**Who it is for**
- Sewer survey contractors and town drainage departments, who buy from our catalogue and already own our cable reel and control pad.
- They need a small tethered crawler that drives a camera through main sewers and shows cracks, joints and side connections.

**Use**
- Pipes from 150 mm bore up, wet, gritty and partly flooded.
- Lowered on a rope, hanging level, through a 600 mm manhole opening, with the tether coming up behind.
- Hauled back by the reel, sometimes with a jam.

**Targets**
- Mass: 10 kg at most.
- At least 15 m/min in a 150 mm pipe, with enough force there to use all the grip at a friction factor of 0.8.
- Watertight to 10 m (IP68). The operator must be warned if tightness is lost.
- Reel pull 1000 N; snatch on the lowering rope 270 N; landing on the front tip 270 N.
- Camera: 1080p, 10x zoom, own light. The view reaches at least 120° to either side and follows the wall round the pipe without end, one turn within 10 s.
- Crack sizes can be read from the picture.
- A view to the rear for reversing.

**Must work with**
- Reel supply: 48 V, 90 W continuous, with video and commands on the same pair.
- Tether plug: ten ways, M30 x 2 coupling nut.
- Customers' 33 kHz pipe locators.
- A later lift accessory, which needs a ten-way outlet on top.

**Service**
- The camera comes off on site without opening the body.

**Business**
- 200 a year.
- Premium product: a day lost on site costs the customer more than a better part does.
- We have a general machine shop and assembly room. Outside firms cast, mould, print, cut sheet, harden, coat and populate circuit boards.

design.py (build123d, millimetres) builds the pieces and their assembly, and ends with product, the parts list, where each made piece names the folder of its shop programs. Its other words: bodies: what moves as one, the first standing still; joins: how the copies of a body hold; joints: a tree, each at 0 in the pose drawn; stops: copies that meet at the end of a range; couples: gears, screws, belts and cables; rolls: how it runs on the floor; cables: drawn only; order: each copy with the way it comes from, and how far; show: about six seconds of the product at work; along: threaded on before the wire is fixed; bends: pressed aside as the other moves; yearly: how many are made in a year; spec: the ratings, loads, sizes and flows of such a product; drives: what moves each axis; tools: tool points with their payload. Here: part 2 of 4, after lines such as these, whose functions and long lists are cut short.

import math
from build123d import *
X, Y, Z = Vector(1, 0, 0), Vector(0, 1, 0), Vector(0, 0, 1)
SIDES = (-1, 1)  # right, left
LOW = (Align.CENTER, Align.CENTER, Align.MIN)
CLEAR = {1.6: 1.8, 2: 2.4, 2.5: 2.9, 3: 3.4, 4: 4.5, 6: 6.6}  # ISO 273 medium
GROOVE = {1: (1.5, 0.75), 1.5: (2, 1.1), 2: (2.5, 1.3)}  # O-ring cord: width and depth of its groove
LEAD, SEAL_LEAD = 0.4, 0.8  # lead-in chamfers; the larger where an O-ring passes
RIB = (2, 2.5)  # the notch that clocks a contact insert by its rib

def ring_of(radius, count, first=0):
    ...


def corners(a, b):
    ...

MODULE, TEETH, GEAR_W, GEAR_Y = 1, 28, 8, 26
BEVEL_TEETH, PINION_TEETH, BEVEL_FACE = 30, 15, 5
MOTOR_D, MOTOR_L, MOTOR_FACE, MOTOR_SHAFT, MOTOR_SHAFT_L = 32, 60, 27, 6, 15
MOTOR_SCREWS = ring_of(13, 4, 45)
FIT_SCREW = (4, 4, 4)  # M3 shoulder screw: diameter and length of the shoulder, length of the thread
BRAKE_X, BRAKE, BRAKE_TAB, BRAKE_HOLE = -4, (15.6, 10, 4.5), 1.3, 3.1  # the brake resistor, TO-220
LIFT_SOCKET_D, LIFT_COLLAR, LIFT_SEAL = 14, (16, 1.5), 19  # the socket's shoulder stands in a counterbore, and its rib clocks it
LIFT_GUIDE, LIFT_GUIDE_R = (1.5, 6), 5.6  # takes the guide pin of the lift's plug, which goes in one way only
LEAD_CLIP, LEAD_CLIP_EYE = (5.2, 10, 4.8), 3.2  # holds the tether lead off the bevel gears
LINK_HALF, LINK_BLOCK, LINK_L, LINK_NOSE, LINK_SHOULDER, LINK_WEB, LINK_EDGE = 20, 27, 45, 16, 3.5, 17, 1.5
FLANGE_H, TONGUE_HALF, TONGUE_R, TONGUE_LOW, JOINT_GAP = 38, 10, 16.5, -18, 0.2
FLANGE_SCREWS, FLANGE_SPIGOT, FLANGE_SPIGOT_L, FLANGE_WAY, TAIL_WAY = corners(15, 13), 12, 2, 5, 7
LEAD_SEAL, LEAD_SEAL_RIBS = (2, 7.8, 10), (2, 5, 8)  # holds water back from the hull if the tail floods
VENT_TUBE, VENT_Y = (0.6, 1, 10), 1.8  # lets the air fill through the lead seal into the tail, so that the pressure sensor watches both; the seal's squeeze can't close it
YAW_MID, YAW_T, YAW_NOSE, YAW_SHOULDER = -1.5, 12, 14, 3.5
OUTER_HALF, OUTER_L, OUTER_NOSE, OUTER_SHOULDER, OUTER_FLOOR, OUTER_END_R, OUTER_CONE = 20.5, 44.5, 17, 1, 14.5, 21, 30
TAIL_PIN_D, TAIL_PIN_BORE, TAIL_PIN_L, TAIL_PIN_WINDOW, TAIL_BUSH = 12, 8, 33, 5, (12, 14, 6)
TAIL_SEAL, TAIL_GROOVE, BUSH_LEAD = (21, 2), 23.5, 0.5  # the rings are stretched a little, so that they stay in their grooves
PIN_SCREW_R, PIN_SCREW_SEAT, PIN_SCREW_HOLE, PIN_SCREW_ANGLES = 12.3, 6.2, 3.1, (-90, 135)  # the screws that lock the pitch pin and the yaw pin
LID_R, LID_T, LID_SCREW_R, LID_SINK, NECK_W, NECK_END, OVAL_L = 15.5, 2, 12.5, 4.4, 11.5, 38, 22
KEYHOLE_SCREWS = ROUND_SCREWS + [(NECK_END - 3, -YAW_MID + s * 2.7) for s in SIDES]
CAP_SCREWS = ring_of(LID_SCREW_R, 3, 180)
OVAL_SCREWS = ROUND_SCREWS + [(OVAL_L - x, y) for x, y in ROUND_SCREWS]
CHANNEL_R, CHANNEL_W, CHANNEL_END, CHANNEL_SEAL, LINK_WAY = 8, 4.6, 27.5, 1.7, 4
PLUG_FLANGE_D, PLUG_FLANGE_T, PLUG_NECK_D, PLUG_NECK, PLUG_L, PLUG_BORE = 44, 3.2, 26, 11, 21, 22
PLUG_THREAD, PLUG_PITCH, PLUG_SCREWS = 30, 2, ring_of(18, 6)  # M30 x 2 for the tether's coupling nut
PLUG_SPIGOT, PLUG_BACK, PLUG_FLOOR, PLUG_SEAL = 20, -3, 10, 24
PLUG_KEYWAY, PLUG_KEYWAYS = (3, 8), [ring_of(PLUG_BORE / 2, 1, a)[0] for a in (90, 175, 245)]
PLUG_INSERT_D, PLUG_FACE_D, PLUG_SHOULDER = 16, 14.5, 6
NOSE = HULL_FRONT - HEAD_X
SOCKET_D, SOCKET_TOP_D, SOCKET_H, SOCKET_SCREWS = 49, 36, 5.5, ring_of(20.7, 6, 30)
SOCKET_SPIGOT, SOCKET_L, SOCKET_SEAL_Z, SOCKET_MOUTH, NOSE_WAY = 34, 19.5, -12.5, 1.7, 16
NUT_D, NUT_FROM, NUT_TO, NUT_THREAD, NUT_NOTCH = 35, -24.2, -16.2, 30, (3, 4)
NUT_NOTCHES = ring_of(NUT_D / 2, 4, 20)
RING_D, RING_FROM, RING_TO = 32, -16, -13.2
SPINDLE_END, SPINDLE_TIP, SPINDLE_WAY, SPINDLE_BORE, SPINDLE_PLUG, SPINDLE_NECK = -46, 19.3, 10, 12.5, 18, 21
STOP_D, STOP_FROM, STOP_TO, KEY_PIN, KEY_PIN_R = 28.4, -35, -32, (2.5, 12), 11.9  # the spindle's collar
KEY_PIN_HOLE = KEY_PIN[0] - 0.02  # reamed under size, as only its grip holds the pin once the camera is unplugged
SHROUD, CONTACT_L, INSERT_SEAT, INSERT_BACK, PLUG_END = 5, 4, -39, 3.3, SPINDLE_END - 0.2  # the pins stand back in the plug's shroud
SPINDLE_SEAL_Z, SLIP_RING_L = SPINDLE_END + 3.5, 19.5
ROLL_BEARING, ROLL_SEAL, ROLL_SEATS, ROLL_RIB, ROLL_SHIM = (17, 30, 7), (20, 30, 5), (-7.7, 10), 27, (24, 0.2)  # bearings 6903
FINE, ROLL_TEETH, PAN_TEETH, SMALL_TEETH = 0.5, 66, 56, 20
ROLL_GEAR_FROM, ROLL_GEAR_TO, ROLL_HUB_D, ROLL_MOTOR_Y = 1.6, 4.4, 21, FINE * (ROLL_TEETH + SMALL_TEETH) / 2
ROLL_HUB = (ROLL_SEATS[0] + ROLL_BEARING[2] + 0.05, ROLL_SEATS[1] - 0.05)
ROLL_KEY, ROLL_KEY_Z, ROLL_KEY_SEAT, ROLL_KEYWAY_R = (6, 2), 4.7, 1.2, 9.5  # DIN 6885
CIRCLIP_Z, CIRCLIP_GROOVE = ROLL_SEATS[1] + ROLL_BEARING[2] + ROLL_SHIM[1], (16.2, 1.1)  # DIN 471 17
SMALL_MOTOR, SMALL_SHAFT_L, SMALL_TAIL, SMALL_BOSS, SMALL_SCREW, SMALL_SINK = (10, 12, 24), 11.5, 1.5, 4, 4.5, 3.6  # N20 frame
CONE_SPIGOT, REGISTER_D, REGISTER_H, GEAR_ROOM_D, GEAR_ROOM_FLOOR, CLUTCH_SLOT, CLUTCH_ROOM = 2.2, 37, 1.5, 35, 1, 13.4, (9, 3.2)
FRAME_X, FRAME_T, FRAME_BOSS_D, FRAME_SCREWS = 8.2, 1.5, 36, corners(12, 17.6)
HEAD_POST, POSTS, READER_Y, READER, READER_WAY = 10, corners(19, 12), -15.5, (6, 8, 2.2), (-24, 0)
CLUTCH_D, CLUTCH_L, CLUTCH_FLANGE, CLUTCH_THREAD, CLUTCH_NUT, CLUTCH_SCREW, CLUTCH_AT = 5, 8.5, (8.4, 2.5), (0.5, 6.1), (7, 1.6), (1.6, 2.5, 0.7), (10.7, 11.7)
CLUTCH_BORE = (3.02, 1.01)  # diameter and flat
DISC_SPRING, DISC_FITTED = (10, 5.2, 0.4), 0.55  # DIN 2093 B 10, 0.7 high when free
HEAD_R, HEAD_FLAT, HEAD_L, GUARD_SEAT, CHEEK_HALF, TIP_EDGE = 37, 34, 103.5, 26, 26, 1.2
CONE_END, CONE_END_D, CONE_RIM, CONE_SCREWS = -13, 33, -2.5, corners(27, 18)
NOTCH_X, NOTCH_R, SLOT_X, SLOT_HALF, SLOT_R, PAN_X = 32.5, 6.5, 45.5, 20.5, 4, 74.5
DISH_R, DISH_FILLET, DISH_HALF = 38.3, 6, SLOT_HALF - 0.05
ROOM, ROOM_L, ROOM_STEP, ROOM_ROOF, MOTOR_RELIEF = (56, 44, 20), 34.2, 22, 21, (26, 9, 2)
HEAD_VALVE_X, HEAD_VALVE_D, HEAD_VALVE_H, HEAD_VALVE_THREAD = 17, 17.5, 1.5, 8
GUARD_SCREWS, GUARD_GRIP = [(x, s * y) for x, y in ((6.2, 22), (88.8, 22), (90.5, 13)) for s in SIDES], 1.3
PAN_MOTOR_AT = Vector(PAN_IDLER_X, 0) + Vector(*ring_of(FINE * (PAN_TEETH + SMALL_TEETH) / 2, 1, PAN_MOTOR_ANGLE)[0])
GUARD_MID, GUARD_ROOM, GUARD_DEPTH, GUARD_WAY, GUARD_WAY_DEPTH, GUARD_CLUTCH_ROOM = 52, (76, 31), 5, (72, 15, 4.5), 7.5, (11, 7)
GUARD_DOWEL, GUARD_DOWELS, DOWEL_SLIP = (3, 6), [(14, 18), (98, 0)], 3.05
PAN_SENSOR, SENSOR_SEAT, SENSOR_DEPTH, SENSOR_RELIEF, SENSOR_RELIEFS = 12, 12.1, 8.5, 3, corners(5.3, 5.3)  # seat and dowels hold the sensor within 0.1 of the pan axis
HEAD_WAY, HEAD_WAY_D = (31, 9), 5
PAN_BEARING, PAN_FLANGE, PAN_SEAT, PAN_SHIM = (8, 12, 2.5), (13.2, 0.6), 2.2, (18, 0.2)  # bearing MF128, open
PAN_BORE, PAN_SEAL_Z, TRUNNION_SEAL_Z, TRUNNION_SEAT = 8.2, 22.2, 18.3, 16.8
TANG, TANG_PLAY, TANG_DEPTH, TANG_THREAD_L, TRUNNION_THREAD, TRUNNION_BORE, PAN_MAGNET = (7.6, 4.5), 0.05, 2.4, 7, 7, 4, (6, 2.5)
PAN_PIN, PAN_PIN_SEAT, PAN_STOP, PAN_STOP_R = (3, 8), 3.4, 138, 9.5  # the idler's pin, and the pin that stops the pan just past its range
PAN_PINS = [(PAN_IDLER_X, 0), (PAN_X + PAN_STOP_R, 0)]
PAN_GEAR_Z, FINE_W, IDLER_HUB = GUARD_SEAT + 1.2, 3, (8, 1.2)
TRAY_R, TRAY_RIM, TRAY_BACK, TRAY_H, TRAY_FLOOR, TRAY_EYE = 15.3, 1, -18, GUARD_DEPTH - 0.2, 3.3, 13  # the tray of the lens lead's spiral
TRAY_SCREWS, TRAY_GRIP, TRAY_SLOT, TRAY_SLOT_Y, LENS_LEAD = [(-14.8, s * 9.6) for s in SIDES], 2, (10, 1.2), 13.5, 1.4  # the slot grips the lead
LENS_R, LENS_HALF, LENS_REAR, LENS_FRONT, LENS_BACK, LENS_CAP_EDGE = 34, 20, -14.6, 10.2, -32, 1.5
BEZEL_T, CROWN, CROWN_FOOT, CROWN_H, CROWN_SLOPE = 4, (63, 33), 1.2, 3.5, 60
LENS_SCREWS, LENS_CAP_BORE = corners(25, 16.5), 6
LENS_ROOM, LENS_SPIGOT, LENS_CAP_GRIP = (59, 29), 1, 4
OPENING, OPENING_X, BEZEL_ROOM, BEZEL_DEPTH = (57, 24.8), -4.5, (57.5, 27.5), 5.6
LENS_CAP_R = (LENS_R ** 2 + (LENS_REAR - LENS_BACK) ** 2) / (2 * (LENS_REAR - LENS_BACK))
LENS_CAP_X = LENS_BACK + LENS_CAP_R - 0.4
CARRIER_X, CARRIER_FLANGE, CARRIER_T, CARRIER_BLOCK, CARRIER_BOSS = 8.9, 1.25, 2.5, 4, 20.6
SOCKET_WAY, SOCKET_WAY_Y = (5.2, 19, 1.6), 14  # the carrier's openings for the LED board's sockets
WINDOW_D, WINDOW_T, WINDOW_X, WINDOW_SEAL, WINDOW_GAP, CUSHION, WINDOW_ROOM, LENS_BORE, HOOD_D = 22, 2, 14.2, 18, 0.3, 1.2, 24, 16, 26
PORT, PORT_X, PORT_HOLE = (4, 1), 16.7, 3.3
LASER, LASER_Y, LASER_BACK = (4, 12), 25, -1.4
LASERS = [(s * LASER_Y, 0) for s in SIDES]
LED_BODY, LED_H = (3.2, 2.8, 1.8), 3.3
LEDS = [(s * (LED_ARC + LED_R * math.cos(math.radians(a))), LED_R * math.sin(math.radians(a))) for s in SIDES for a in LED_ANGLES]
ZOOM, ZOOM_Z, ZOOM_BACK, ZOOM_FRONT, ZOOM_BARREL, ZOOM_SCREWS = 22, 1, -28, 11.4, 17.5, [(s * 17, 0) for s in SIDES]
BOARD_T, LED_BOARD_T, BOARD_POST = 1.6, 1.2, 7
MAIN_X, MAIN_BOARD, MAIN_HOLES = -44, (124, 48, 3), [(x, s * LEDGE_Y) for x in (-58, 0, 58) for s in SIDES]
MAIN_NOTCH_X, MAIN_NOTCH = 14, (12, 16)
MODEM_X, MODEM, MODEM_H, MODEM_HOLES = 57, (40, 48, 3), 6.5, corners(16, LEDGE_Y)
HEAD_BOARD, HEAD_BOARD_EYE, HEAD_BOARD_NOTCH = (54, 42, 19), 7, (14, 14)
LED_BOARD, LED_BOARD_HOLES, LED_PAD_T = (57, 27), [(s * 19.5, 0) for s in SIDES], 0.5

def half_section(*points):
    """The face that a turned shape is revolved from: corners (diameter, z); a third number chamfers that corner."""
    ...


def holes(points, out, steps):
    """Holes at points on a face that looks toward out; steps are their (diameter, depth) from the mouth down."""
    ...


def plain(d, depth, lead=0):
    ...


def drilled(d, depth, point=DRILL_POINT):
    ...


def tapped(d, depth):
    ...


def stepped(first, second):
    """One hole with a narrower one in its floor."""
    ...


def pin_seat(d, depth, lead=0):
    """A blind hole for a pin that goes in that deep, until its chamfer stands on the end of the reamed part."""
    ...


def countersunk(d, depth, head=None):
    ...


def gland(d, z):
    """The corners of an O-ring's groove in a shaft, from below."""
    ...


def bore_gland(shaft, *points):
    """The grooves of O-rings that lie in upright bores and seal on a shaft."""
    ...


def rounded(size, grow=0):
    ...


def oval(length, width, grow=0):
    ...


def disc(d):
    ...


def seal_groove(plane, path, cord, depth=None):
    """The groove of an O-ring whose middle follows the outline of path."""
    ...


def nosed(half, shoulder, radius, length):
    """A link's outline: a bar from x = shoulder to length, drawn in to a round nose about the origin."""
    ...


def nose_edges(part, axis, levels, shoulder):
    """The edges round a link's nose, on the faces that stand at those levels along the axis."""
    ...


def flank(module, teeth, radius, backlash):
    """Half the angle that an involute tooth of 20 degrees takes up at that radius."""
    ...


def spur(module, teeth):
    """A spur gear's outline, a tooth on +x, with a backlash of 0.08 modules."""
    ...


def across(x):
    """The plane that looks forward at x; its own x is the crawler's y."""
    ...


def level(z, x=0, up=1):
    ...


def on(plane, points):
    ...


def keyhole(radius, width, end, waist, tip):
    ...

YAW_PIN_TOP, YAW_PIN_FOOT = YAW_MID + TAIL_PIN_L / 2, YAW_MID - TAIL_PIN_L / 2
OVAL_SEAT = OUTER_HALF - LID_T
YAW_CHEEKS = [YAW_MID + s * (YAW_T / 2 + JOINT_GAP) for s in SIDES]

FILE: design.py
def make_outer_link():
    flare = OUTER_END_R + (OUTER_L + OUTER_NOSE) * math.tan(math.radians(OUTER_CONE))
    top, foot = level(OVAL_SEAT), level(-OUTER_HALF, up=-1)
    with BuildPart() as p:
        extrude(nosed(OUTER_HALF, OUTER_SHOULDER, OUTER_NOSE, OUTER_L), OUTER_HALF, both=True)
        with Locations((OUTER_FLOOR, 0, YAW_MID)):
            Box(OUTER_L, 2 * OUTER_HALF, YAW_T + 2 * JOINT_GAP, align=(Align.MAX, Align.CENTER, Align.CENTER), mode=Mode.SUBTRACT)
        chamfer(nose_edges(p, Z, [*YAW_CHEEKS, OUTER_HALF], OUTER_SHOULDER), SEAL_LEAD)
        with BuildSketch(Plane.YZ):
            with Locations(corners(OUTER_HALF, OUTER_HALF)):
                RegularPolygon(LINK_EDGE, 4)
        extrude(amount=OUTER_L, both=True, mode=Mode.SUBTRACT)
        add(Solid.make_cone(flare, OUTER_END_R, OUTER_L + OUTER_NOSE, across(-OUTER_NOSE).rotated((45, 0, 0))), mode=Mode.INTERSECT)
        # The cover lies flush, so that the link slides under the folded bail and lifts it
        extrude(top * oval_outline(0.1), LID_T, mode=Mode.SUBTRACT)
        # Bush seats, seals and wire ways
        way = Pos(OVAL_L / 2, 0) * oval(OVAL_L + 2 * CHANNEL_R, 2 * CHANNEL_R)
        extrude(top * way, YAW_PIN_TOP - OVAL_SEAT, mode=Mode.SUBTRACT)
        extrude(foot * disc(2 * CHANNEL_R), -OUTER_HALF - YAW_PIN_FOOT, mode=Mode.SUBTRACT)
        holes([(0, 0, YAW_PIN_TOP)], Z, plain(TAIL_BUSH[1], TAIL_PIN_L / 2, LEAD))
        holes([(0, 0, YAW_PIN_FOOT)], -Z, plain(TAIL_BUSH[1], TAIL_PIN_L / 2, LEAD))
        for s, z in zip(SIDES, YAW_CHEEKS):
            holes([(0, 0, z)], -s * Z, plain(TAIL_BUSH[1], 1, BUSH_LEAD))
        seal_groove(top, oval_seal(), 1)
        seal_groove(foot, disc(2 * CHANNEL_R + 2 * CHANNEL_SEAL), 1)
        holes([(OVAL_L, 0, YAW_PIN_TOP)], Z, plain(11, YAW_PIN_TOP - 4))
        holes([(OUTER_L, 0, 0)], X, plain(PLUG_SPIGOT, OUTER_L - OUTER_FLOOR - 2, LEAD))
        seal_groove(across(OUTER_L), disc(PLUG_SEAL + 1.5), 1.5)
        holes(on(across(OUTER_L), PLUG_SCREWS), X, tapped(3, 5.8))
        holes(on(top, OVAL_SCREWS), Z, tapped(2, 4.7))
        holes(on(foot, CAP_SCREWS), -Z, tapped(2, 4.7))
    return p.part


def oval_outline(grow=0):
    return Pos(OVAL_L / 2, 0) * oval(OVAL_L + 2 * LID_R, 2 * LID_R, grow)


def oval_seal():
    return Pos(OVAL_L / 2, 0) * oval(OVAL_L + 2 * CHANNEL_R, 2 * CHANNEL_R, CHANNEL_SEAL)


PIN_SCREW_WAYS = [X.rotate(Axis.Z, a) for a in PIN_SCREW_ANGLES]


def make_tail_pin():
    """Hollow, with a window on +x for the leads and a hole for the lock screw of either joint."""
    half, d = TAIL_PIN_L / 2, TAIL_PIN_D - 0.04
    with BuildPart() as p:
        revolve(half_section((TAIL_PIN_BORE, -half, 1), (d, -half, LEAD), (d, half, LEAD), (TAIL_PIN_BORE, half, 1)), Axis.Z)
        holes([(d / 2, 0, 0)], X, plain(TAIL_PIN_WINDOW, d / 2))
        for out in PIN_SCREW_WAYS:
            holes([out * d / 2], out, plain(PIN_SCREW_HOLE, d / 2))
    return p.part


def lid(outline, screws):
    with BuildPart() as p:
        extrude(outline, LID_T, dir=Z)
        holes(on(level(LID_T), screws), Z, countersunk(2, LID_T, LID_SINK))
    return p.part


def make_keyhole_cover():
    return lid(keyhole(LID_R, NECK_W, NECK_END, 10, 3), KEYHOLE_SCREWS)


def make_oval_cover():
    return lid(oval_outline(), OVAL_SCREWS)


def make_round_cover():
    return lid(disc(2 * LID_R), CAP_SCREWS)


def connector_blank():
    spigot = PLUG_SPIGOT - 0.06
    with BuildPart() as p:
        revolve(half_section((PLUG_INSERT_D, PLUG_BACK), (spigot, PLUG_BACK, LEAD), (spigot, 0), (PLUG_FLANGE_D, 0, 1), (PLUG_FLANGE_D, PLUG_FLANGE_T, 0.6), (PLUG_NECK_D, PLUG_FLANGE_T), (PLUG_NECK_D, PLUG_NECK),
                             (PLUG_THREAD, PLUG_NECK), (PLUG_THREAD, PLUG_L, 1.5), (PLUG_BORE, PLUG_L, 0.6), (PLUG_BORE, PLUG_FLOOR), (PLUG_FACE_D, PLUG_FLOOR),
                             (PLUG_FACE_D, PLUG_SHOULDER), (PLUG_INSERT_D, PLUG_SHOULDER)), Axis.Z)
    return p.part


def make_connector_shell():
    with BuildPart() as p:
        add(connector_blank())
        start, deep, flat = PLUG_NECK - PLUG_PITCH, 0.54 * PLUG_PITCH, PLUG_PITCH / 8
        wide = flat + (deep + 0.1) * math.tan(math.radians(30))
        notch = half_section((PLUG_THREAD - 2 * deep, start - flat), (PLUG_THREAD + 0.2, start - wide), (PLUG_THREAD + 0.2, start + wide), (PLUG_THREAD - 2 * deep, start + flat))
        turn = Solid.sweep(notch, Wire([Edge.make_helix(PLUG_PITCH, PLUG_PITCH, PLUG_THREAD / 2, (0, 0, start))]), is_frenet=True)
        for k in range(round((PLUG_L - start) / PLUG_PITCH) + 1):
            add(Pos(0, 0, k * PLUG_PITCH) * turn, mode=Mode.SUBTRACT)
        holes(on(level(PLUG_FLANGE_T), PLUG_SCREWS), Z, plain(CLEAR[3], PLUG_FLANGE_T))
        holes(on(level(PLUG_L), PLUG_KEYWAYS), Z, plain(*PLUG_KEYWAY))  # keyways of the tether's plug
        holes([(0, PLUG_INSERT_D / 2, PLUG_BACK)], -Z, plain(*RIB))
    return p.part


# Camera neck; these pieces lie along their own z, which points forward
def make_nose_socket():
    """Origin: the hull's front face."""
    spigot, floor, end, free = SOCKET_SPIGOT - 0.06, STOP_FROM - NOSE, PLUG_END - NOSE, NUT_THREAD + 0.4
    with BuildPart() as p:
        revolve(half_section((SPINDLE_WAY, -SOCKET_L), (spigot, -SOCKET_L, 0.6), *gland(spigot, SOCKET_SEAL_Z), (spigot, 0), (SOCKET_D, 0), (SOCKET_D, 1.2), (SOCKET_TOP_D, SOCKET_H),
                             (free, SOCKET_H, SEAL_LEAD), (free, SOCKET_H - SOCKET_MOUTH), (NUT_THREAD, SOCKET_H - SOCKET_MOUTH), (NUT_THREAD, floor + 2.5), (free, floor + 2.5), (free, floor),
                             (SPINDLE_PLUG, floor, SEAL_LEAD), (SPINDLE_PLUG, end), (SPINDLE_WAY, end)), Axis.Z)
        holes(on(level(SOCKET_H), SOCKET_SCREWS), Z, stepped(plain(5, SOCKET_H - 2), plain(CLEAR[2.5], SOCKET_H)))
        holes([(0, KEY_PIN_R, floor)], Z, drilled(KEY_PIN[0] + 0.1, KEY_PIN[1] + STOP_FROM - STOP_TO + 0.5))
        holes([(0, SPINDLE_WAY / 2, -SOCKET_L)], -Z, plain(RIB[0], SOCKET_L + end))
    return p.part


def make_lock_nut():
    bore = SPINDLE_NECK + 0.2
    with BuildPart() as p:
        revolve(half_section((bore, STOP_TO, LEAD), (NUT_THREAD, STOP_TO, 0.7), (NUT_THREAD, NUT_FROM - 2), (28.4, NUT_FROM - 2), (28.4, NUT_FROM), (NUT_D, NUT_FROM), (NUT_D, NUT_TO, LEAD), (bore, NUT_TO)), Axis.Z)
        holes(on(level(NUT_TO), NUT_NOTCHES), Z, plain(*NUT_NOTCH))
    return p.part


def make_neck_ring():
    with BuildPart() as p:
        revolve(half_section((SPINDLE_NECK, RING_FROM, LEAD), (RING_D, RING_FROM), (RING_D, RING_TO, LEAD), (SPINDLE_NECK, RING_TO)), Axis.Z)
    return p.part


def roll_keyseat():
    return Plane((0, ROLL_BEARING[0] / 2 - ROLL_KEY_SEAT, ROLL_KEY_Z), x_dir=Z, z_dir=Y)


def make_spindle():
    """Its seal track is hardened."""
    plug, neck, seat, track = SPINDLE_PLUG - 0.05, SPINDLE_NECK + 0.05, ROLL_BEARING[0] - 0.01, ROLL_SEAL[0]
    groove, clip, ring = CIRCLIP_GROOVE[0], CIRCLIP_Z + CIRCLIP_GROOVE[1], SPINDLE_TIP - SLIP_RING_L
    with BuildPart() as p:
        revolve(half_section((SPINDLE_BORE, SPINDLE_END, LEAD), (plug, SPINDLE_END, SEAL_LEAD), *gland(plug, SPINDLE_SEAL_Z), (plug, STOP_FROM), (STOP_D, STOP_FROM, SEAL_LEAD), (STOP_D, STOP_TO), (neck, STOP_TO),
                             (neck, RING_TO, 0.2), (track, RING_TO), (track, ROLL_SEATS[0] - 1), (track - 0.7, ROLL_SEATS[0]), (seat, ROLL_SEATS[0]), (seat, CIRCLIP_Z), (groove, CIRCLIP_Z), (groove, clip), (seat, clip),
                             (seat, SPINDLE_TIP, 0.3), (SPINDLE_BORE, SPINDLE_TIP), (SPINDLE_BORE, ring), (SPINDLE_WAY, ring), (SPINDLE_WAY, INSERT_SEAT), (SPINDLE_BORE, INSERT_SEAT)), Axis.Z)
        extrude(roll_keyseat() * oval(*ROLL_KEY), ROLL_KEY[1], mode=Mode.SUBTRACT)
        holes([(0, KEY_PIN_R, STOP_FROM)], -Z, plain(KEY_PIN_HOLE, STOP_TO - STOP_FROM))
        holes([(0, SPINDLE_WAY / 2, INSERT_SEAT)], -Z, plain(*RIB))
    return p.part


ROLL_SEAT_D = ROLL_BEARING[1] - 0.01  # M7, as the outer rings turn under the load


def cone_blank():
    rib, register, top = ROLL_SEATS[0] + ROLL_BEARING[2], REGISTER_D - 0.03, CONE_SPIGOT + REGISTER_H
    with BuildPart() as p:
        revolve(half_section((ROLL_SEAT_D, CONE_END, 0.3), (CONE_END_D, CONE_END), (2 * HEAD_R, CONE_RIM), (2 * HEAD_R, CONE_SPIGOT), (register, CONE_SPIGOT), (register, top, 0.3), (GEAR_ROOM_D, top),
                             (GEAR_ROOM_D, GEAR_ROOM_FLOOR), (ROLL_RIB, GEAR_ROOM_FLOOR), (ROLL_RIB, rib), (ROLL_SEAT_D, rib)), Axis.Z)
    return p.part


def side_slot(s, width):
    """A slot from the roll axis out through side s."""
    return Pos(s * ROOM[0] / 2, 0) * rounded((ROOM[0], width, 1))


def make_rear_cone():
    with BuildPart() as p:
        add(cone_blank())
        Box(2 * HEAD_FLAT, 3 * HEAD_R, HEAD_L, mode=Mode.INTERSECT)
        with BuildSketch():
            Circle(HEAD_R + 1)
            add(rounded(ROOM, -0.1), mode=Mode.SUBTRACT)  # spigot
        extrude(amount=CONE_SPIGOT, mode=Mode.SUBTRACT)
        holes(on(level(CONE_END), CONE_SCREWS), -Z, stepped(plain(5, -CONE_END - 2.2), plain(CLEAR[2.5], -CONE_END)))
        # Room for the roll motor's clutch
        extrude(level(GEAR_ROOM_FLOOR) * side_slot(1, CLUTCH_SLOT), CONE_SPIGOT + REGISTER_H, mode=Mode.SUBTRACT)
        holes([(ROLL_MOTOR_Y, 0, GEAR_ROOM_FLOOR)], Z, plain(*CLUTCH_ROOM))
        holes(on(level(CONE_SPIGOT), FRAME_SCREWS), Z, tapped(3, 7.5))
    return p.part


ROLL_KEYWAY_W = ROLL_KEY[1] + 0.04


def make_roll_gear():
    """Keyed on the spindle, between its bearings."""
    with BuildPart() as p:
        revolve(half_section((0, ROLL_HUB[0]), (ROLL_HUB_D, ROLL_HUB[0]), (ROLL_HUB_D, ROLL_HUB[1]), (0, ROLL_HUB[1])), Axis.Z)
        extrude(level(ROLL_GEAR_FROM) * spur(FINE, ROLL_TEETH), ROLL_GEAR_TO - ROLL_GEAR_FROM)
        holes([(0, 0, ROLL_HUB[0])], -Z, plain(ROLL_BEARING[0], ROLL_HUB[1] - ROLL_HUB[0], 0.3))
        with Locations((0, 0, ROLL_HUB[0])):
            Box(ROLL_KEYWAY_W, ROLL_KEYWAY_R, ROLL_HUB[1] - ROLL_HUB[0], align=(Align.CENTER, Align.MIN, Align.MIN), mode=Mode.SUBTRACT)
    return p.part


FRAME_TOP, FRAME_BOSS_TOP = FRAME_X + FRAME_T, ROLL_SEATS[1] + ROLL_BEARING[2]


def make_motor_plate():
    """Carries the front roll bearing and the roll motor, and centres on the cone's register."""
    deep = FRAME_X - CONE_SPIGOT
    with BuildPart() as p:
        extrude(level(CONE_SPIGOT) * rounded(ROOM, -0.3), FRAME_TOP - CONE_SPIGOT)
        with BuildSketch(level(FRAME_TOP)):
            Circle(FRAME_BOSS_D / 2)
            with Locations((ROLL_MOTOR_Y, 0)):
                Rectangle(SMALL_MOTOR[0] + 0.4, FRAME_BOSS_D, mode=Mode.SUBTRACT)
        extrude(amount=FRAME_BOSS_TOP - FRAME_TOP)
        holes([(0, 0, CONE_SPIGOT)], -Z, stepped(plain(REGISTER_D, REGISTER_H + 0.2, 0.3), plain(GEAR_ROOM_D, deep)))
        holes([(0, 0, FRAME_BOSS_TOP)], Z, stepped(plain(ROLL_SEAT_D, ROLL_BEARING[2], LEAD), plain(ROLL_RIB, FRAME_BOSS_TOP - FRAME_X)))
        for s, width in ((1, CLUTCH_SLOT), (-1, READER[1] + 0.4)):
            extrude(level(CONE_SPIGOT) * side_slot(s, width), deep, mode=Mode.SUBTRACT)
        top = level(FRAME_TOP)
        holes(on(top, FRAME_SCREWS), Z, plain(CLEAR[3], FRAME_TOP))
        holes(on(top, POSTS), Z, plain(2.5, FRAME_TOP))
        holes(on(top, [(ROLL_MOTOR_Y, 0), READER_WAY]), Z, plain(SMALL_BOSS, FRAME_T))
        holes([(ROLL_MOTOR_Y, s * SMALL_SCREW, FRAME_X) for s in SIDES], -Z, countersunk(1.6, FRAME_T, SMALL_SINK))
    return p.part


def make_clutch_hub():
    """Its D bore sits on a camera motor's shaft, its flange away from the motor."""
    with BuildPart() as p:
        revolve(half_section((0, 0), (CLUTCH_FLANGE[0], 0), CLUTCH_FLANGE, (CLUTCH_D, CLUTCH_FLANGE[1]), (CLUTCH_D, CLUTCH_L, 0.3), (0, CLUTCH_L)), Axis.Z)
        d_bore(*CLUTCH_BORE, 0, CLUTCH_L, Mode.SUBTRACT)
        holes([(0, CLUTCH_FLANGE[0] / 2, CLUTCH_FLANGE[1] / 2)], Y, plain(CLUTCH_SCREW[0], CLUTCH_FLANGE[0] / 2))
    return p.part


# Camera head; x forward
def cheek_outline():
    """The fork seen from above."""
    half = [(HEAD_L, CHEEK_HALF - TIP_EDGE), (HEAD_L - TIP_EDGE, CHEEK_HALF), (NOTCH_X + HEAD_FLAT - CHEEK_HALF, CHEEK_HALF), (NOTCH_X, HEAD_FLAT), (0, HEAD_FLAT)]
    with BuildSketch() as s:
        Polygon(*reversed(half), *[(x, -y) for x, y in half], align=None)
        fillet(s.vertices().group_by(Axis.X)[2], NOTCH_R)
    return s.face()


def head_blank():
    with BuildPart() as p:
        extrude(across(0) * disc(2 * HEAD_R), HEAD_L)
    return p.part


def inner_room():
    """The deeper part of the room, whose flat roof seats the pan motor."""
    with BuildSketch() as s:
        add(rounded(ROOM))
        Rectangle(2 * ROOM[0], 2 * ROOM_ROOF, mode=Mode.INTERSECT)
        fillet([v for v in s.vertices() if abs(v.Y) > ROOM_ROOF - 0.01], 8.5)
    return s.face()


def motor_relief():
    return Pos(ROLL_MOTOR_Y, 0) * Rot(0, 0, 90) * oval(*MOTOR_RELIEF[:2])


def make_fork():
    with BuildPart() as p:
        add(head_blank())
        extrude(cheek_outline(), GUARD_SEAT, both=True, mode=Mode.INTERSECT)
        extrude(Plane.XZ * Pos(SLOT_X + HEAD_L / 2, 0) * rounded((HEAD_L, 2 * SLOT_HALF, SLOT_R)), HEAD_R, both=True, mode=Mode.SUBTRACT)
        with BuildSketch(Plane.XZ):
            with Locations([(HEAD_L, s * SLOT_HALF) for s in SIDES]):
                RegularPolygon(SEAL_LEAD, 4)
        extrude(amount=HEAD_R, both=True, mode=Mode.SUBTRACT)
        with BuildPart(mode=Mode.SUBTRACT) as dish:  # room for the lens housing's swing
            with Locations((PAN_X, 0)):
                Cylinder(DISH_R, 2 * DISH_HALF)
            fillet(dish.edges().filter_by(GeomType.CIRCLE), DISH_FILLET)
        # Room of the drives, with a relief for the roll motor's tabs
        extrude(across(0) * rounded(ROOM), ROOM_STEP, mode=Mode.SUBTRACT)
        extrude(across(ROOM_STEP) * inner_room(), ROOM_L - ROOM_STEP, mode=Mode.SUBTRACT)
        extrude(across(ROOM_L) * motor_relief(), MOTOR_RELIEF[2], mode=Mode.SUBTRACT)
        seal_groove(across(0).reverse(), rounded(ROOM, 1.8), 1)
        holes(on(across(0), CONE_SCREWS), -X, tapped(2.5, 6.6))
        holes([(HEAD_VALVE_X, -HEAD_FLAT, 0)], -Y, stepped(plain(HEAD_VALVE_D, HEAD_VALVE_H), plain(HEAD_VALVE_THREAD, 8)))
        # Bearing seats, seal grooves, wire ways and the pan drive's seats
        wall, cheek = GUARD_SEAT - ROOM_ROOF, GUARD_SEAT - SLOT_HALF
        for s in SIDES:
            seat = level(s * GUARD_SEAT, up=s)
            holes(on(seat, [(PAN_X, 0)]), s * Z, stepped(plain(PAN_BEARING[1], PAN_SEAT, 0.2), plain(PAN_BORE, cheek + 1)))
            holes(on(seat, [HEAD_WAY]), s * Z, plain(HEAD_WAY_D, wall + 1))
            holes(on(seat, GUARD_SCREWS[:2]), s * Z, tapped(2.5, 4.6))
            holes(on(seat, GUARD_SCREWS[2:]), s * Z, plain(2.5, cheek + 1))
            holes(on(seat, GUARD_DOWELS), s * Z, pin_seat(GUARD_DOWEL[0], PAN_PIN_SEAT))
        bore_gland(PAN_BEARING[0], *[(PAN_X, 0, s * PAN_SEAL_Z) for s in SIDES])
        holes(on(level(GUARD_SEAT), PAN_PINS), Z, pin_seat(PAN_PIN[0], PAN_PIN_SEAT))
        holes([PAN_MOTOR_AT + Z * GUARD_SEAT], Z, stepped(plain(CLUTCH_SLOT, wall - FRAME_T), plain(SMALL_BOSS, wall + 1)))
        holes([PAN_MOTOR_AT + Vector(0, s * SMALL_SCREW, ROOM_ROOF + FRAME_T) for s in SIDES], Z, countersunk(1.6, FRAME_T + 1, SMALL_SINK))
        holes(on(level(-GUARD_SEAT, PAN_X), TRAY_SCREWS), -Z, tapped(2, 3.7))
    return p.part


def guard_seal():
    return Pos(GUARD_MID, 0) * oval(*GUARD_ROOM, 1.8)


def make_guard():
    """Origin: the rear edge of its seat."""
    with BuildPart() as p:
        add(Pos(0, 0, -GUARD_SEAT) * head_blank())
        chamfer(p.edges().sort_by(Axis.X)[-1], TIP_EDGE)
        Box(HEAD_L, 2 * CHEEK_HALF, HEAD_R, align=(Align.MIN, Align.CENTER, Align.MIN), mode=Mode.INTERSECT)
        extrude(level(0, GUARD_MID) * oval(*GUARD_ROOM), GUARD_DEPTH, mode=Mode.SUBTRACT)
        extrude(level(0, GUARD_MID) * rounded(GUARD_WAY), GUARD_WAY_DEPTH, mode=Mode.SUBTRACT)
        extrude(level(0, PAN_X) * rounded((SENSOR_SEAT, SENSOR_SEAT, 1)), SENSOR_DEPTH, mode=Mode.SUBTRACT)
        holes(on(level(0, PAN_X), SENSOR_RELIEFS), -Z, plain(SENSOR_RELIEF, SENSOR_DEPTH))
        holes([PAN_MOTOR_AT], -Z, plain(*GUARD_CLUTCH_ROOM))
        holes(on(level(0), GUARD_DOWELS), -Z, pin_seat(DOWEL_SLIP, GUARD_DOWEL[1] - PAN_PIN_SEAT + 0.4, LEAD))
        seal_groove(level(0, up=-1), guard_seal(), 1)
        high = HEAD_R - GUARD_SEAT
        holes(on(level(high), GUARD_SCREWS), Z, stepped(plain(5, high - GUARD_GRIP), plain(CLEAR[2.5], high)))
    return p.part


def make_lead_tray():
    """Its slot grips the lens lead, and its rim keeps the lead's spiral clear of the lower guard's edges. Origin: the pan axis, on the fork's seat."""
    with BuildPart() as p:
        with BuildSketch():
            Circle(TRAY_R)
            Rectangle(-TRAY_BACK, 2 * TRAY_R, align=(Align.MAX, Align.CENTER))
        extrude(amount=TRAY_H)
        with BuildSketch(level(TRAY_FLOOR)):
            Circle(TRAY_R - TRAY_RIM)
            Rectangle(-TRAY_BACK - TRAY_SLOT[0], TRAY_R - TRAY_RIM, align=(Align.MAX, Align.MIN))
            with Locations((TRAY_BACK, TRAY_SLOT_Y)):
                Rectangle(*TRAY_SLOT, align=(Align.MIN, Align.CENTER))
        extrude(amount=TRAY_H, mode=Mode.SUBTRACT)
        holes([(0, 0, 0)], -Z, stepped(plain(PAN_SHIM[0] + 0.6, PAN_FLANGE[1] + 0.8), plain(TRAY_EYE, TRAY_H)))
        holes(on(level(TRAY_H), TRAY_SCREWS), Z, stepped(plain(4.4, TRAY_H - TRAY_GRIP), plain(CLEAR[2], TRAY_H)))
    return p.part


TANG_Z, TRUNNION_END, TRUNNION_HEAD, TRUNNION_D = TRUNNION_SEAT - TANG_DEPTH, OPENING[1] / 2, GUARD_SEAT + 2.6, PAN_BEARING[0] - 0.03
PAN_SHOULDERS = (GUARD_SEAT + PAN_FLANGE[1], GUARD_SEAT + PAN_FLANGE[1] + PAN_SHIM[1])  # upper, lower
PAN_GEAR_TOP = PAN_GEAR_Z + FINE_W
MAGNET_Z = PAN_GEAR_TOP + 0.1 - PAN_MAGNET[1]


def journal(start, shoulder):
    """The corners of a trunnion from its lead-in, past the seals and the bearing, to the shoulder."""
    seat = shoulder - PAN_BEARING[2]
    return [(TRUNNION_D, start, 0.3), (TRUNNION_D, seat - 0.3), (PAN_BEARING[0], seat), (PAN_BEARING[0], shoulder), (9.2, shoulder)]

def make_pan_gear():
    """The upper trunnion, with its gear, its tang, the slot of the stop pin and the seat of the sensor's magnet."""
    with BuildPart() as p:
        revolve(half_section((0, TRUNNION_SEAT + 0.2), *journal(TRUNNION_SEAT + 0.2, PAN_SHOULDERS[0]), (9.2, PAN_GEAR_Z), (0, PAN_GEAR_Z)), Axis.Z)
        extrude(level(TANG_Z) * Rot(0, 0, 90) * oval(*TANG, -TANG_PLAY), TANG_DEPTH + 0.2)
        with BuildSketch(level(PAN_GEAR_Z)):
            add(spur(FINE, PAN_TEETH))
            SlotArc(Edge.make_circle(PAN_STOP_R, start_angle=-PAN_STOP, end_angle=PAN_STOP), PAN_PIN[0] + 0.4, mode=Mode.SUBTRACT)
        extrude(amount=FINE_W)
        holes([(0, 0, PAN_GEAR_TOP)], Z, plain(PAN_MAGNET[0] + 0.05, PAN_GEAR_TOP - MAGNET_Z))
        holes([(0, 0, TANG_Z)], -Z, tapped(2.5, TANG_THREAD_L))
    return p.part


def make_pan_idler():
    high = GUARD_DEPTH - 0.3
    with BuildPart() as p:
        Cylinder(IDLER_HUB[0] / 2, IDLER_HUB[1], align=LOW)
        extrude(level(IDLER_HUB[1]) * spur(FINE, PAN_TEETH), high - IDLER_HUB[1])
        holes([(0, 0, 0)], -Z, plain(PAN_PIN[0] + 0.1, high, 0.3))
    return p.part


def make_trunnion():
    """The lower trunnion, hollow for the lens housing's leads."""
    end, head, under = TRUNNION_END, TRUNNION_HEAD, PAN_SHOULDERS[1] + 0.3
    with BuildPart() as p:
        revolve(half_section((TRUNNION_BORE, end), (TRUNNION_THREAD, end, 0.5), (TRUNNION_THREAD, TRUNNION_SEAT - 1.5), (5.9, TRUNNION_SEAT - 1.5), (5.9, TRUNNION_SEAT), *journal(TRUNNION_SEAT, PAN_SHOULDERS[1]),
                             (9.2, under), (12, under), (12, head), (TRUNNION_BORE, head, 1)), Axis.Z)
        with Locations([(0, s * 6, GUARD_SEAT) for s in SIDES]):
            Box(12, 2, head, align=LOW, mode=Mode.SUBTRACT)
    return p.part


def lens_outline():
    with BuildSketch() as s:
        Circle(LENS_R)
        Rectangle(2 * LENS_R + 2, 2 * LENS_HALF, mode=Mode.INTERSECT)
    return s.face()


LENS_FACES = [across(LENS_REAR).reverse(), across(LENS_FRONT)]


def make_lens_housing():
    """It is open right through, so that it is hung in the fork empty and filled from the front."""
    with BuildPart() as p:
        extrude(across(LENS_REAR) * lens_outline(), LENS_FRONT - LENS_REAR)
        # Rear room, the opening between the trunnions, and the carrier's seat
        extrude(across(LENS_REAR) * oval(*LENS_ROOM), OPENING_X - LENS_REAR, mode=Mode.SUBTRACT)
        extrude(across(OPENING_X) * oval(*OPENING), CARRIER_X - OPENING_X, mode=Mode.SUBTRACT)
        extrude(across(CARRIER_X) * oval(*LENS_ROOM), LENS_FRONT - CARRIER_X, mode=Mode.SUBTRACT)
        for face in LENS_FACES:
            seal_groove(face, oval(*LENS_ROOM, 1.8), 1)
            holes(on(face, LENS_SCREWS), face.z_dir, tapped(2.5, 7))
        # Trunnion seats; the pan gear's screw and its key go in through the lower one
        for s, bore in ((1, CLEAR[2.5]), (-1, TRUNNION_THREAD)):
            holes([(0, 0, s * LENS_HALF)], s * Z, stepped(plain(PAN_BEARING[0], LENS_HALF - TRUNNION_SEAT, 0.3), plain(bore, LENS_HALF)))
        holes([(0, 0, TRUNNION_END)], -Z, countersunk(2.5, TANG_Z - TRUNNION_END))
        bore_gland(PAN_BEARING[0], *[(0, 0, s * TRUNNION_SEAL_Z) for s in SIDES])
        extrude(level(TRUNNION_SEAT) * Rot(0, 0, 90) * oval(*TANG), -TANG_DEPTH, mode=Mode.SUBTRACT)
    return p.part


CARRIER_SHOULDER, CARRIER_LIP, BLOCK_FROM = WINDOW_X - CUSHION - CARRIER_X, WINDOW_X - WINDOW_GAP - CARRIER_X, SOCKET_WAY_Y + SOCKET_WAY[0] / 2


def make_lens_carrier():
    """Carries LED board and lasers and the window's rear O-ring; the bezel shuts it in the housing's mouth. Origin: the middle of its seat; z forward."""
    with BuildPart() as p:
        extrude(oval(*LENS_ROOM, -0.05), CARRIER_FLANGE)
        extrude(oval(*BEZEL_ROOM, -0.1), CARRIER_T)
        chamfer(p.edges().group_by(Axis.Z)[-1], 0.3)
        with BuildSketch():
            add(oval(*OPENING, -0.3))
            Rectangle(2 * BLOCK_FROM, OPENING[1], mode=Mode.SUBTRACT)
        extrude(amount=-CARRIER_BLOCK)
        revolve(half_section((0, 0), (CARRIER_BOSS, 0), (CARRIER_BOSS, CARRIER_SHOULDER), (WINDOW_SEAL, CARRIER_SHOULDER), (WINDOW_SEAL, CARRIER_LIP), (0, CARRIER_LIP)), Axis.Z)
        holes([(0, 0, 0)], -Z, stepped(plain(ZOOM_BARREL + 1, ZOOM_FRONT + 0.4 - CARRIER_X, LEAD), plain(LENS_BORE, CARRIER_LIP)))
        with BuildSketch():
            with Locations([(s * SOCKET_WAY_Y, 0) for s in SIDES]):
                RectangleRounded(*SOCKET_WAY)
        extrude(amount=CARRIER_T, mode=Mode.SUBTRACT)
        back, through = level(-CARRIER_BLOCK), CARRIER_BLOCK + CARRIER_T
        holes(on(back, LASERS), -Z, stepped(plain(LASER[0], LASER_BACK + LASER[1] - CARRIER_X + CARRIER_BLOCK, 0.3), plain(PORT_HOLE, through)))
        holes(on(back, LED_BOARD_HOLES), -Z, plain(2, through))
    return p.part


def make_lens_cap():
    with BuildPart() as p:
        extrude(across(LENS_REAR) * lens_outline(), LENS_BACK - LENS_REAR - 1)
        with BuildPart(mode=Mode.INTERSECT) as dome:
            with Locations((LENS_CAP_X, 0)):
                Cylinder(LENS_CAP_R, 2 * LENS_HALF)
            chamfer(dome.edges().filter_by(GeomType.CIRCLE), LENS_CAP_EDGE)
        extrude(across(LENS_REAR) * oval(*LENS_ROOM, -0.1), LENS_SPIGOT)
        inside = across(LENS_REAR + LENS_SPIGOT)
        extrude(inside * rounded((ZOOM + 3, ZOOM + 3, 3.5)), ZOOM_BACK - 0.5 - LENS_REAR - LENS_SPIGOT, mode=Mode.SUBTRACT)
        holes(on(inside, ZOOM_SCREWS), X, tapped(2, 5))
        holes(on(across(LENS_BACK), LENS_SCREWS), -X, stepped(plain(LENS_CAP_BORE, LENS_REAR - LENS_BACK - LENS_CAP_GRIP), plain(CLEAR[2.5], LENS_REAR - LENS_BACK)))
    return p.part


CROWN_IN, BEZEL_TOP, WINDOW_FLOOR = CROWN_H * math.tan(math.radians(CROWN_SLOPE)), BEZEL_T + CROWN_FOOT + CROWN_H, WINDOW_X + WINDOW_T + WINDOW_GAP - LENS_FRONT


def make_bezel():
    """Shuts the housing, and holds the window and the glasses of LEDs and lasers. Origin: the middle of its seat; z forward."""
    top = level(BEZEL_TOP)
    with BuildPart() as p:
        Cylinder(LENS_R, BEZEL_T, align=LOW)
        chamfer(p.edges().sort_by(Axis.Z)[-1], 1)
        Box(2 * LENS_R + 2, 2 * LENS_HALF, 2 * BEZEL_T, mode=Mode.INTERSECT)
        extrude(oval(*CROWN), BEZEL_T + CROWN_FOOT)
        extrude(level(BEZEL_T + CROWN_FOOT) * oval(*CROWN), CROWN_H, taper=CROWN_SLOPE)
        holes([top.origin], Z, plain(LENS_BORE, BEZEL_TOP, 1))
        holes(on(top, LEDS + LASERS), Z, stepped(plain(PORT[0] + 0.1, LENS_FRONT + BEZEL_TOP - PORT_X), plain(PORT_HOLE, BEZEL_TOP)))
        holes(on(level(BEZEL_T), LENS_SCREWS), Z, plain(CLEAR[2.5], BEZEL_T))
        # Rooms of LED board and window
        extrude(oval(*BEZEL_ROOM), BEZEL_DEPTH, mode=Mode.SUBTRACT)
        holes([(0, 0, 0)], -Z, plain(WINDOW_ROOM, WINDOW_FLOOR))
        seal_groove(level(WINDOW_FLOOR, up=-1), disc(WINDOW_SEAL + 1.5), 1.5, CUSHION - WINDOW_GAP)
    return p.part


def make_led_pad():
    """Insulates one end of the LED board from the carrier and leads its heat there."""
    with BuildPart() as p:
        with BuildSketch():
            add(oval(*LED_BOARD))
            with Locations((BLOCK_FROM, 0)):
                Rectangle(*LENS_ROOM, align=(Align.MIN, Align.CENTER), mode=Mode.INTERSECT)
            with Locations(LASERS[1]):
                Circle(PORT_HOLE / 2, mode=Mode.SUBTRACT)
            with Locations(LED_BOARD_HOLES[1]):
                Circle(CLEAR[2] / 2, mode=Mode.SUBTRACT)
        extrude(amount=LED_PAD_T)
    return p.part


# Bare boards
def make_main_board():
    with BuildPart() as p:
        with BuildSketch():
            add(rounded(MAIN_BOARD))
            with Locations((MAIN_NOTCH_X, -MAIN_BOARD[1] / 2)):
                RectangleRounded(MAIN_NOTCH[0], 2 * MAIN_NOTCH[1], 2, mode=Mode.SUBTRACT)
            with Locations(MAIN_HOLES):
                Circle(1.35, mode=Mode.SUBTRACT)
        extrude(amount=BOARD_T)
    return p.part


def make_head_board():
    with BuildPart() as p:
        with BuildSketch():
            add(rounded(HEAD_BOARD))
            with Locations((ROLL_MOTOR_Y + 1, 0)):
                RectangleRounded(*HEAD_BOARD_NOTCH, 1, mode=Mode.SUBTRACT)
            Circle(HEAD_BOARD_EYE / 2, mode=Mode.SUBTRACT)
            with Locations(READER_WAY):
                Circle(1.5, mode=Mode.SUBTRACT)
            with Locations(POSTS):
                Circle(1.35, mode=Mode.SUBTRACT)
        extrude(amount=BOARD_T)
    return p.part


def make_led_board():
    with BuildPart() as p:
        with BuildSketch():
            add(oval(*LED_BOARD))
            Circle(CARRIER_BOSS / 2 + 0.4, mode=Mode.SUBTRACT)
            with Locations(LASERS):
                Circle(PORT_HOLE / 2, mode=Mode.SUBTRACT)
            with Locations(LED_BOARD_HOLES):
                Circle(1.1, mode=Mode.SUBTRACT)
        extrude(amount=LED_BOARD_T)
    return p.part


# Bought parts, drawn simply
HEADS = {"ISO4762": {2.5: (4.5, 2.5, 2), 3: (5.5, 3, 2.5), 4: (7, 4, 3)}, "ISO7380": {2.5: (4.7, 1.4, 1.5), 3: (5.7, 1.65, 2)},
         "ISO10642": {2.5: (5.6, 1.55, 1.5), 3: (6.72, 1.86, 2), 6: (13.44, 3.72, 4)}, "ISO7046": {1.6: (SMALL_SINK, 1, 0), 2: (LID_SINK, 1.2, 0)},
         "ISO7045": {2: (4, 1.6, 0), 2.5: (5, 2.1, 0), 3: (5.6, 2.4, 0)}, "TAPPING": {2.2: (4.2, 1.8, 0)}}  # across, high, key


def hex_socket(z, key, depth):
    with BuildSketch(level(z)) as s:
        RegularPolygon(key / 2, 6, major_radius=False)
    extrude(s.sketch, -depth, mode=Mode.SUBTRACT)


def screw(standard, d, length):
    wide, high, key = HEADS[standard][d]
    head = {"ISO4762": [(d, 0), (wide, 0), (wide, high, high / 10)], "ISO7380": [(d, 0), (wide, 0), (wide, 0.15 * high), (0.8 * wide, 0.6 * high), (0.48 * wide, high)],
            "ISO10642": [(d, -high), (wide, 0)], "ISO7046": [(d, -high), (wide, 0)]}.get(standard, [(d, 0), (wide, 0), (wide, 0.45 * high), (0.6 * wide, high)])
    top = head[-1][1]
    with BuildPart() as p:
        revolve(half_section((0, -length), (d, -length, 0.12 * d), *head, (0, top)), Axis.Z)
        if key:
            hex_socket(top, key, 0.6 * high)
        else:
            with Locations((0, 0, top)):
                with PolarLocations(0, 2, angular_range=180):
                    Box(0.5 * wide, 0.12 * wide, high, mode=Mode.SUBTRACT)
    return p.part


def fit_screw():
    d, shoulder, thread = FIT_SCREW
    with BuildPart() as p:
        revolve(half_section((0, -shoulder - thread), (3, -shoulder - thread, 0.35), (3, -shoulder), (d - 0.02, -shoulder, 0.2), (d - 0.02, 0), (7, 0), (7, 3, 0.3), (0, 3)), Axis.Z)
        hex_socket(3, 2, 1.8)
    return p.part


def turned(*points):
    with BuildPart() as p:
        revolve(half_section(*points), Axis.Z)
    return p.part


def sleeve(bore, outside, length):
    return turned((bore, 0), (outside, 0), (outside, length), (bore, length))


def grommet(hole, length):
    return sleeve(hole - 1, hole - 0.05, length)


def pin(d, length):
    return turned((0, 0), (d, 0, d / 10), (d, length, d / 10), (0, length))


def block(length, width, height):
    with BuildPart() as p:
        Box(length, width, height, align=LOW)
    return p.part


def set_screw(d, length, key):
    with BuildPart() as p:
        revolve(half_section((0, -length), (d, -length, 0.12 * d), (d, 0), (0, 0)), Axis.Z)
        hex_socket(0, key, 0.4 * length)
    return p.part


def lead_seal():
    bore, outside, length = LEAD_SEAL
    body = TAIL_WAY - 0.1
    with BuildPart() as p:
        add(turned((bore, 0), (body, 0), *[corner for z in LEAD_SEAL_RIBS for corner in ((body, z - 1), (outside, z), (body, z + 1))], (body, length), (bore, length)))
        holes([(0, VENT_Y, length)], Z, plain(VENT_TUBE[1], length))
    return p.part


def bearing(bore, outside, width, flange=None):
    """Outer and inner ring."""
    race, shield = bore + 0.32 * (outside - bore), outside - 0.32 * (outside - bore)
    rim = [(outside, width - flange[1]), (flange[0], width - flange[1]), (flange[0], width)] if flange else [(outside, width)]
    outer = turned((race + 0.2, 0.3), (shield, 0.3), (shield, 0), (outside, 0), *rim, (shield, width), (shield, width - 0.3), (race + 0.2, width - 0.3))
    return outer, sleeve(bore, race, width)


def lip_seal(shaft, outside, width):
    """The pressure type: a short, stiff main lip, and a dust lip."""
    lip, root = shaft - 0.3, width - 1.8
    return turned((outside, 0), (outside, width), (shaft + 0.8, width), (lip, width - 0.5), (shaft + 0.8, width - 1.3), (lip, root - 1), (shaft + 1.6, root - 1.7), (shaft + 3.2, root), (outside - 2, root), (outside - 2, 0))


def o_ring(bore, cord):
    with BuildPart() as p:
        Torus((bore + cord) / 2, cord / 2)
    return p.part


def laid_ring(path, cord):
    """An O-ring as it lies in a groove that isn't round."""
    wire = path.outer_wire()
    return Solid.sweep(Plane(wire @ 0, z_dir=wire % 0) * disc(cord), wire)


def ring_name(path, cord):
    return f"O-ring NBR {round(path.outer_wire().length / math.pi - cord)} x {cord}, laid in its groove"


def in_groove(plane, cord):
    return plane.location * Pos(0, 0, cord / 2 - GROOVE[cord][1])


def open_ring(groove, outside, thick, gap):
    with BuildPart() as p:
        add(sleeve(groove, outside, thick))
        Box(outside, gap, thick, align=(Align.MIN, Align.CENTER, Align.MIN), mode=Mode.SUBTRACT)
    return p.part


def standoff(length):
    with BuildPart() as p:
        with BuildSketch():
            RegularPolygon(2.25, 6, major_radius=False)
        extrude(amount=length)
        add(Pos(0, 0, -5) * pin(2.5, 5.5))
        holes([(0, 0, length)], Z, plain(2.5, 4.6))
    return p.part


def d_bore(d, flat, start, end, mode):
    with BuildSketch(level(start)) as s:
        Circle(d / 2)
        with Locations((0, flat + d / 2)):
            Rectangle(d, d, mode=Mode.SUBTRACT)
    extrude(s.sketch, end - start, mode=mode)


def bevel_gear(teeth, mate, hub, bore, flat, set_at=None):
    """Straight bevel gear; origin: the apex of its pitch cone; hub: the corners of its hub's outline."""
    cone, distance = math.atan2(teeth, mate), MODULE * math.hypot(teeth, mate) / 2
    virtual, inner = teeth / math.cos(cone), 1 - BEVEL_FACE / distance

    def at(height, side, size=1):
        r, z = MODULE * teeth / 2 + height * math.cos(cone), MODULE * mate / 2 - height * math.sin(cone)
        return Vector(r, side * r * flank(MODULE, virtual, MODULE * virtual / 2 + height, 0.16) / math.cos(cone), z) * size

    def root(size):
        return 2 * at(-1.25, 0, size).X, at(-1.25, 0, size).Z

    heights = (-1.6, -0.5, 0, 0.5, 0.95)
    tooth = Solid.make_loft([Wire.make_polygon([at(h, 1, k) for h in heights] + [at(h, -1, k) for h in reversed(heights)]) for k in (inner + 0.003, 0.997)], ruled=True)
    rim = root(1)[1] + 1.2 * math.sin(cone), root(1)[0] - 2.4 * math.cos(cone)
    front = root(inner)[1] + 0.8 * math.sin(cone), root(inner)[0] - 1.6 * math.cos(cone)
    with BuildPart() as p:
        revolve(half_section((0, front[0]), front[::-1], root(inner), root(1), rim[::-1], (hub[0][0], rim[0]), *hub, (0, hub[-1][1])), Axis.Z)
        with PolarLocations(0, teeth):
            add(tooth)
        d_bore(bore, flat, 0, hub[-1][1], Mode.SUBTRACT)
        if set_at:
            holes([(0, hub[0][0] / 2, set_at)], Y, plain(3, hub[0][0] / 2))
    return p.part


def wheel_motor():
    """Case and output shaft; origin: the mounting face, the case along +z."""
    with BuildPart() as case:
        revolve(half_section((MOTOR_SHAFT + 0.1, 0), (MOTOR_D - 0.05, 0, LEAD), (MOTOR_D - 0.05, 27), (MOTOR_D - 0.6, 27), (MOTOR_D - 0.6, MOTOR_L, 1), (0, MOTOR_L), (0, 8), (MOTOR_SHAFT + 0.1, 8)), Axis.Z)
        holes(on(level(0), MOTOR_SCREWS), -Z, plain(3, 6))
    with BuildPart() as shaft:
        add(Pos(0, 0, -2) * pin(MOTOR_SHAFT, 9.9))
        d_bore(MOTOR_SHAFT - 0.02, MOTOR_SHAFT / 2 - 0.5, -MOTOR_SHAFT_L, 0, Mode.ADD)
    return case.part, shaft.part


def small_motor():
    """Case and output shaft; origin: the mounting face, the shaft along +z."""
    with BuildPart() as case:
        with Locations((0, 0, -9)):
            Box(*SMALL_MOTOR[:2], 9, align=LOW)
        with BuildSketch(level(-SMALL_MOTOR[2])):
            Circle(SMALL_MOTOR[1] / 2)
            Rectangle(SMALL_MOTOR[0], SMALL_MOTOR[2], mode=Mode.INTERSECT)
        extrude(amount=SMALL_MOTOR[2] - 9)
        with Locations((0, 0, -SMALL_MOTOR[2] - SMALL_TAIL)):  # rear bearing and solder tabs
            Cylinder(2.5, SMALL_TAIL, align=LOW)
            with Locations([(0, s * SMALL_SCREW) for s in SIDES]):
                Box(1.5, 0.4, SMALL_TAIL, align=LOW)
        Cylinder(SMALL_BOSS / 2 - 0.01, 0.7, align=LOW)
        holes([(0, 0, 0.7)], Z, plain(3.1, 5))
        holes([(0, s * SMALL_SCREW, 0) for s in SIDES], Z, plain(1.6, 3.2))
    with BuildPart() as shaft:
        add(Pos(0, 0, -4.2) * pin(3, 6.2))
        d_bore(3, 1, 0, SMALL_SHAFT_L, Mode.ADD)
    return case.part, shaft.part


def small_pinion():
    with BuildPart() as p:
        extrude(spur(FINE, SMALL_TEETH), FINE_W)
        holes([(0, 0, FINE_W)], Z, plain(CLUTCH_D + 0.03, FINE_W))
    return p.part


def disc_spring():
    outside, bore, thick = DISC_SPRING
    return turned((bore, 0), (outside, DISC_FITTED - thick), (outside, DISC_FITTED), (bore, thick))


def clutch_nut():
    with BuildPart() as p:
        with BuildSketch():
            RegularPolygon(CLUTCH_NUT[0] / 2, 6, major_radius=False)
            Circle(CLUTCH_D / 2, mode=Mode.SUBTRACT)
        extrude(amount=CLUTCH_NUT[1])
    return p.part


def key(length, width):
    with BuildPart() as p:
        extrude(oval(length, width), width)
    return p.part


def valve(thread, length, head, high, cap, hexagon=None):
    """A fill valve with its cap screw; cap and hexagon: across and top."""
    with BuildPart() as p:
        revolve(half_section((0, -length), (thread, -length, 0.5), (thread, 0), (head, 0), (head, high, 0.5), (cap[0], high), (*cap, 0.3), (0, cap[1])), Axis.Z)
        if hexagon:
            with BuildSketch():
                RegularPolygon(hexagon[0] / 2, 6, major_radius=False, rotation=15)
            extrude(amount=hexagon[1])
        hex_socket(cap[1], 3, 2)
    return p.part


def contacts(back, front, ring, pins, rib=None):
    """A ten-way contact insert; origin: the shoulder between back and front, each (diameter, length).
    It has pins that long on its face, or sockets with funnel mouths if that is negative; rib: where its rib begins."""
    places, d = on(level(front[1]), ring_of(ring, 8, 22.5) + ring_of(ring / 3, 2, 90)), 0.2 * ring + 0.2
    with BuildPart() as p:
        revolve(half_section((0, -back[1]), (back[0], -back[1], 0.3), *[(back[0], 0), (front[0], 0)] * (back[0] != front[0]), (*front, 0.3), (0, front[1])), Axis.Z)
        if pins > 0:
            add([Pos(at) * Solid.revolve(half_section((0, 0), (d, 0), (d, pins, 0.3), (0, pins)), 360, Axis.Z) for at in places])
        else:
            holes(places, Z, plain(d + 0.1, -pins, 0.3))
        if rib is not None:
            with Locations((0, back[0] / 2 + 0.05, rib)):
                Cylinder(RIB[0] / 2 - 0.02, RIB[1] - 0.1, align=LOW)
    return p.part


def lift_socket():
    """Origin: its shoulder."""
    collar = LIFT_COLLAR[1] + 2
    with BuildPart() as p:
        add(contacts((LIFT_SOCKET_D - 0.1, 6.5), (LIFT_COLLAR[0] - 0.1, collar), 4.2, -5, 0.1 - RIB[1]))
        holes([(0, LIFT_GUIDE_R, collar)], Z, plain(*LIFT_GUIDE, 0.3))
    return p.part


def brake_resistor():
    """Origin: its screw hole."""
    with BuildPart() as p:
        with Locations((BRAKE_HOLE, 0)):
            Box(*BRAKE[:2], BRAKE_TAB, align=(Align.MAX, Align.CENTER, Align.MIN))
        with Locations((BRAKE_HOLE - BRAKE[0], 0)):
            Box(BRAKE[0] - 2 * BRAKE_HOLE, *BRAKE[1:], align=(Align.MIN, Align.CENTER, Align.MIN))
        holes([(0, 0, BRAKE_TAB)], Z, plain(CLEAR[3], BRAKE_TAB))
    return p.part


def lead_clip():
    """Origin: the middle of its adhesive face's lower edge."""
    with BuildPart() as p:
        Box(*LEAD_CLIP, align=(Align.MIN, Align.CENTER, Align.MIN))
        with Locations((LEAD_CLIP_EYE, 0)):
            Cylinder(1.1, LEAD_CLIP[2], align=LOW, mode=Mode.SUBTRACT)
            Box(LEAD_CLIP[0], 1.2, LEAD_CLIP[2], align=(Align.MIN, Align.CENTER, Align.MIN), mode=Mode.SUBTRACT)
    return p.part


def pan_sensor():
    """Board and SOIC-8; origin: the back of the board."""
    with BuildPart() as p:
        Box(PAN_SENSOR, PAN_SENSOR, BOARD_T, align=LOW)
        Box(5, 6, BOARD_T + 1.75, align=LOW)
    return p.part


def glass(d, thick):
    return turned((0, 0), (d, 0, 0.1), (d, thick, 0.1), (0, thick))


def lamp_led():
    with BuildPart() as p:
        revolve(half_section((0, 0), (5.8, 0), (5.8, 1), (5, 1), (5, 5, 1.2), (0, 5)), Axis.Z)
    return p.part


def head_led():
    with BuildPart() as p:
        Cylinder(1.25, LED_H, align=LOW)
        fillet(p.edges().sort_by(Axis.Z)[-1], 1.1)
        Box(*LED_BODY, align=LOW)
    return p.part


def modem():
    with BuildPart() as p:
        extrude(rounded(MODEM), BOARD_T)
        Box(30, 30, MODEM_H, align=LOW)
        holes(on(level(BOARD_T), MODEM_HOLES), Z, plain(2.7, BOARD_T))
    return p.part


def zoom_module():
    ears = LENS_REAR + LENS_SPIGOT
    with BuildPart() as p:
        extrude(Pos(0, ZOOM_Z, ZOOM_BACK) * rounded((ZOOM, ZOOM, 2)), ZOOM)
        extrude(level(ears) * rounded((40, 8, 2)), 1.5)
        extrude(level(ZOOM_BACK + ZOOM) * disc(ZOOM_BARREL), ZOOM_FRONT - ZOOM_BACK - ZOOM)
        holes(on(level(ears + 1.5), ZOOM_SCREWS), Z, plain(CLEAR[2], 1.5))
    return p.part


# JST sockets with their keyed plugs: pitch, width beyond the contacts, back, front, height, where the lead leaves
SERIES = {"PH": (2, 3.9, 3.2, -6.4, 5.5, (0, -6.4, 2.9)), "SH": (1, 2, 1.7, -4.5, 3, (0, -4.5, 1.6)), "GH upright": (1.25, 3.25, 2.2, -2.2, 7.3, (0, 0, 7.3)), "SH upright": (1, 2, 1.5, -1.5, 6.3, (0, 0, 6.3)),
          "SUR upright": (0.8, 2.2, 1.1, -1.1, 2.4, (0, 0, 2.4))}
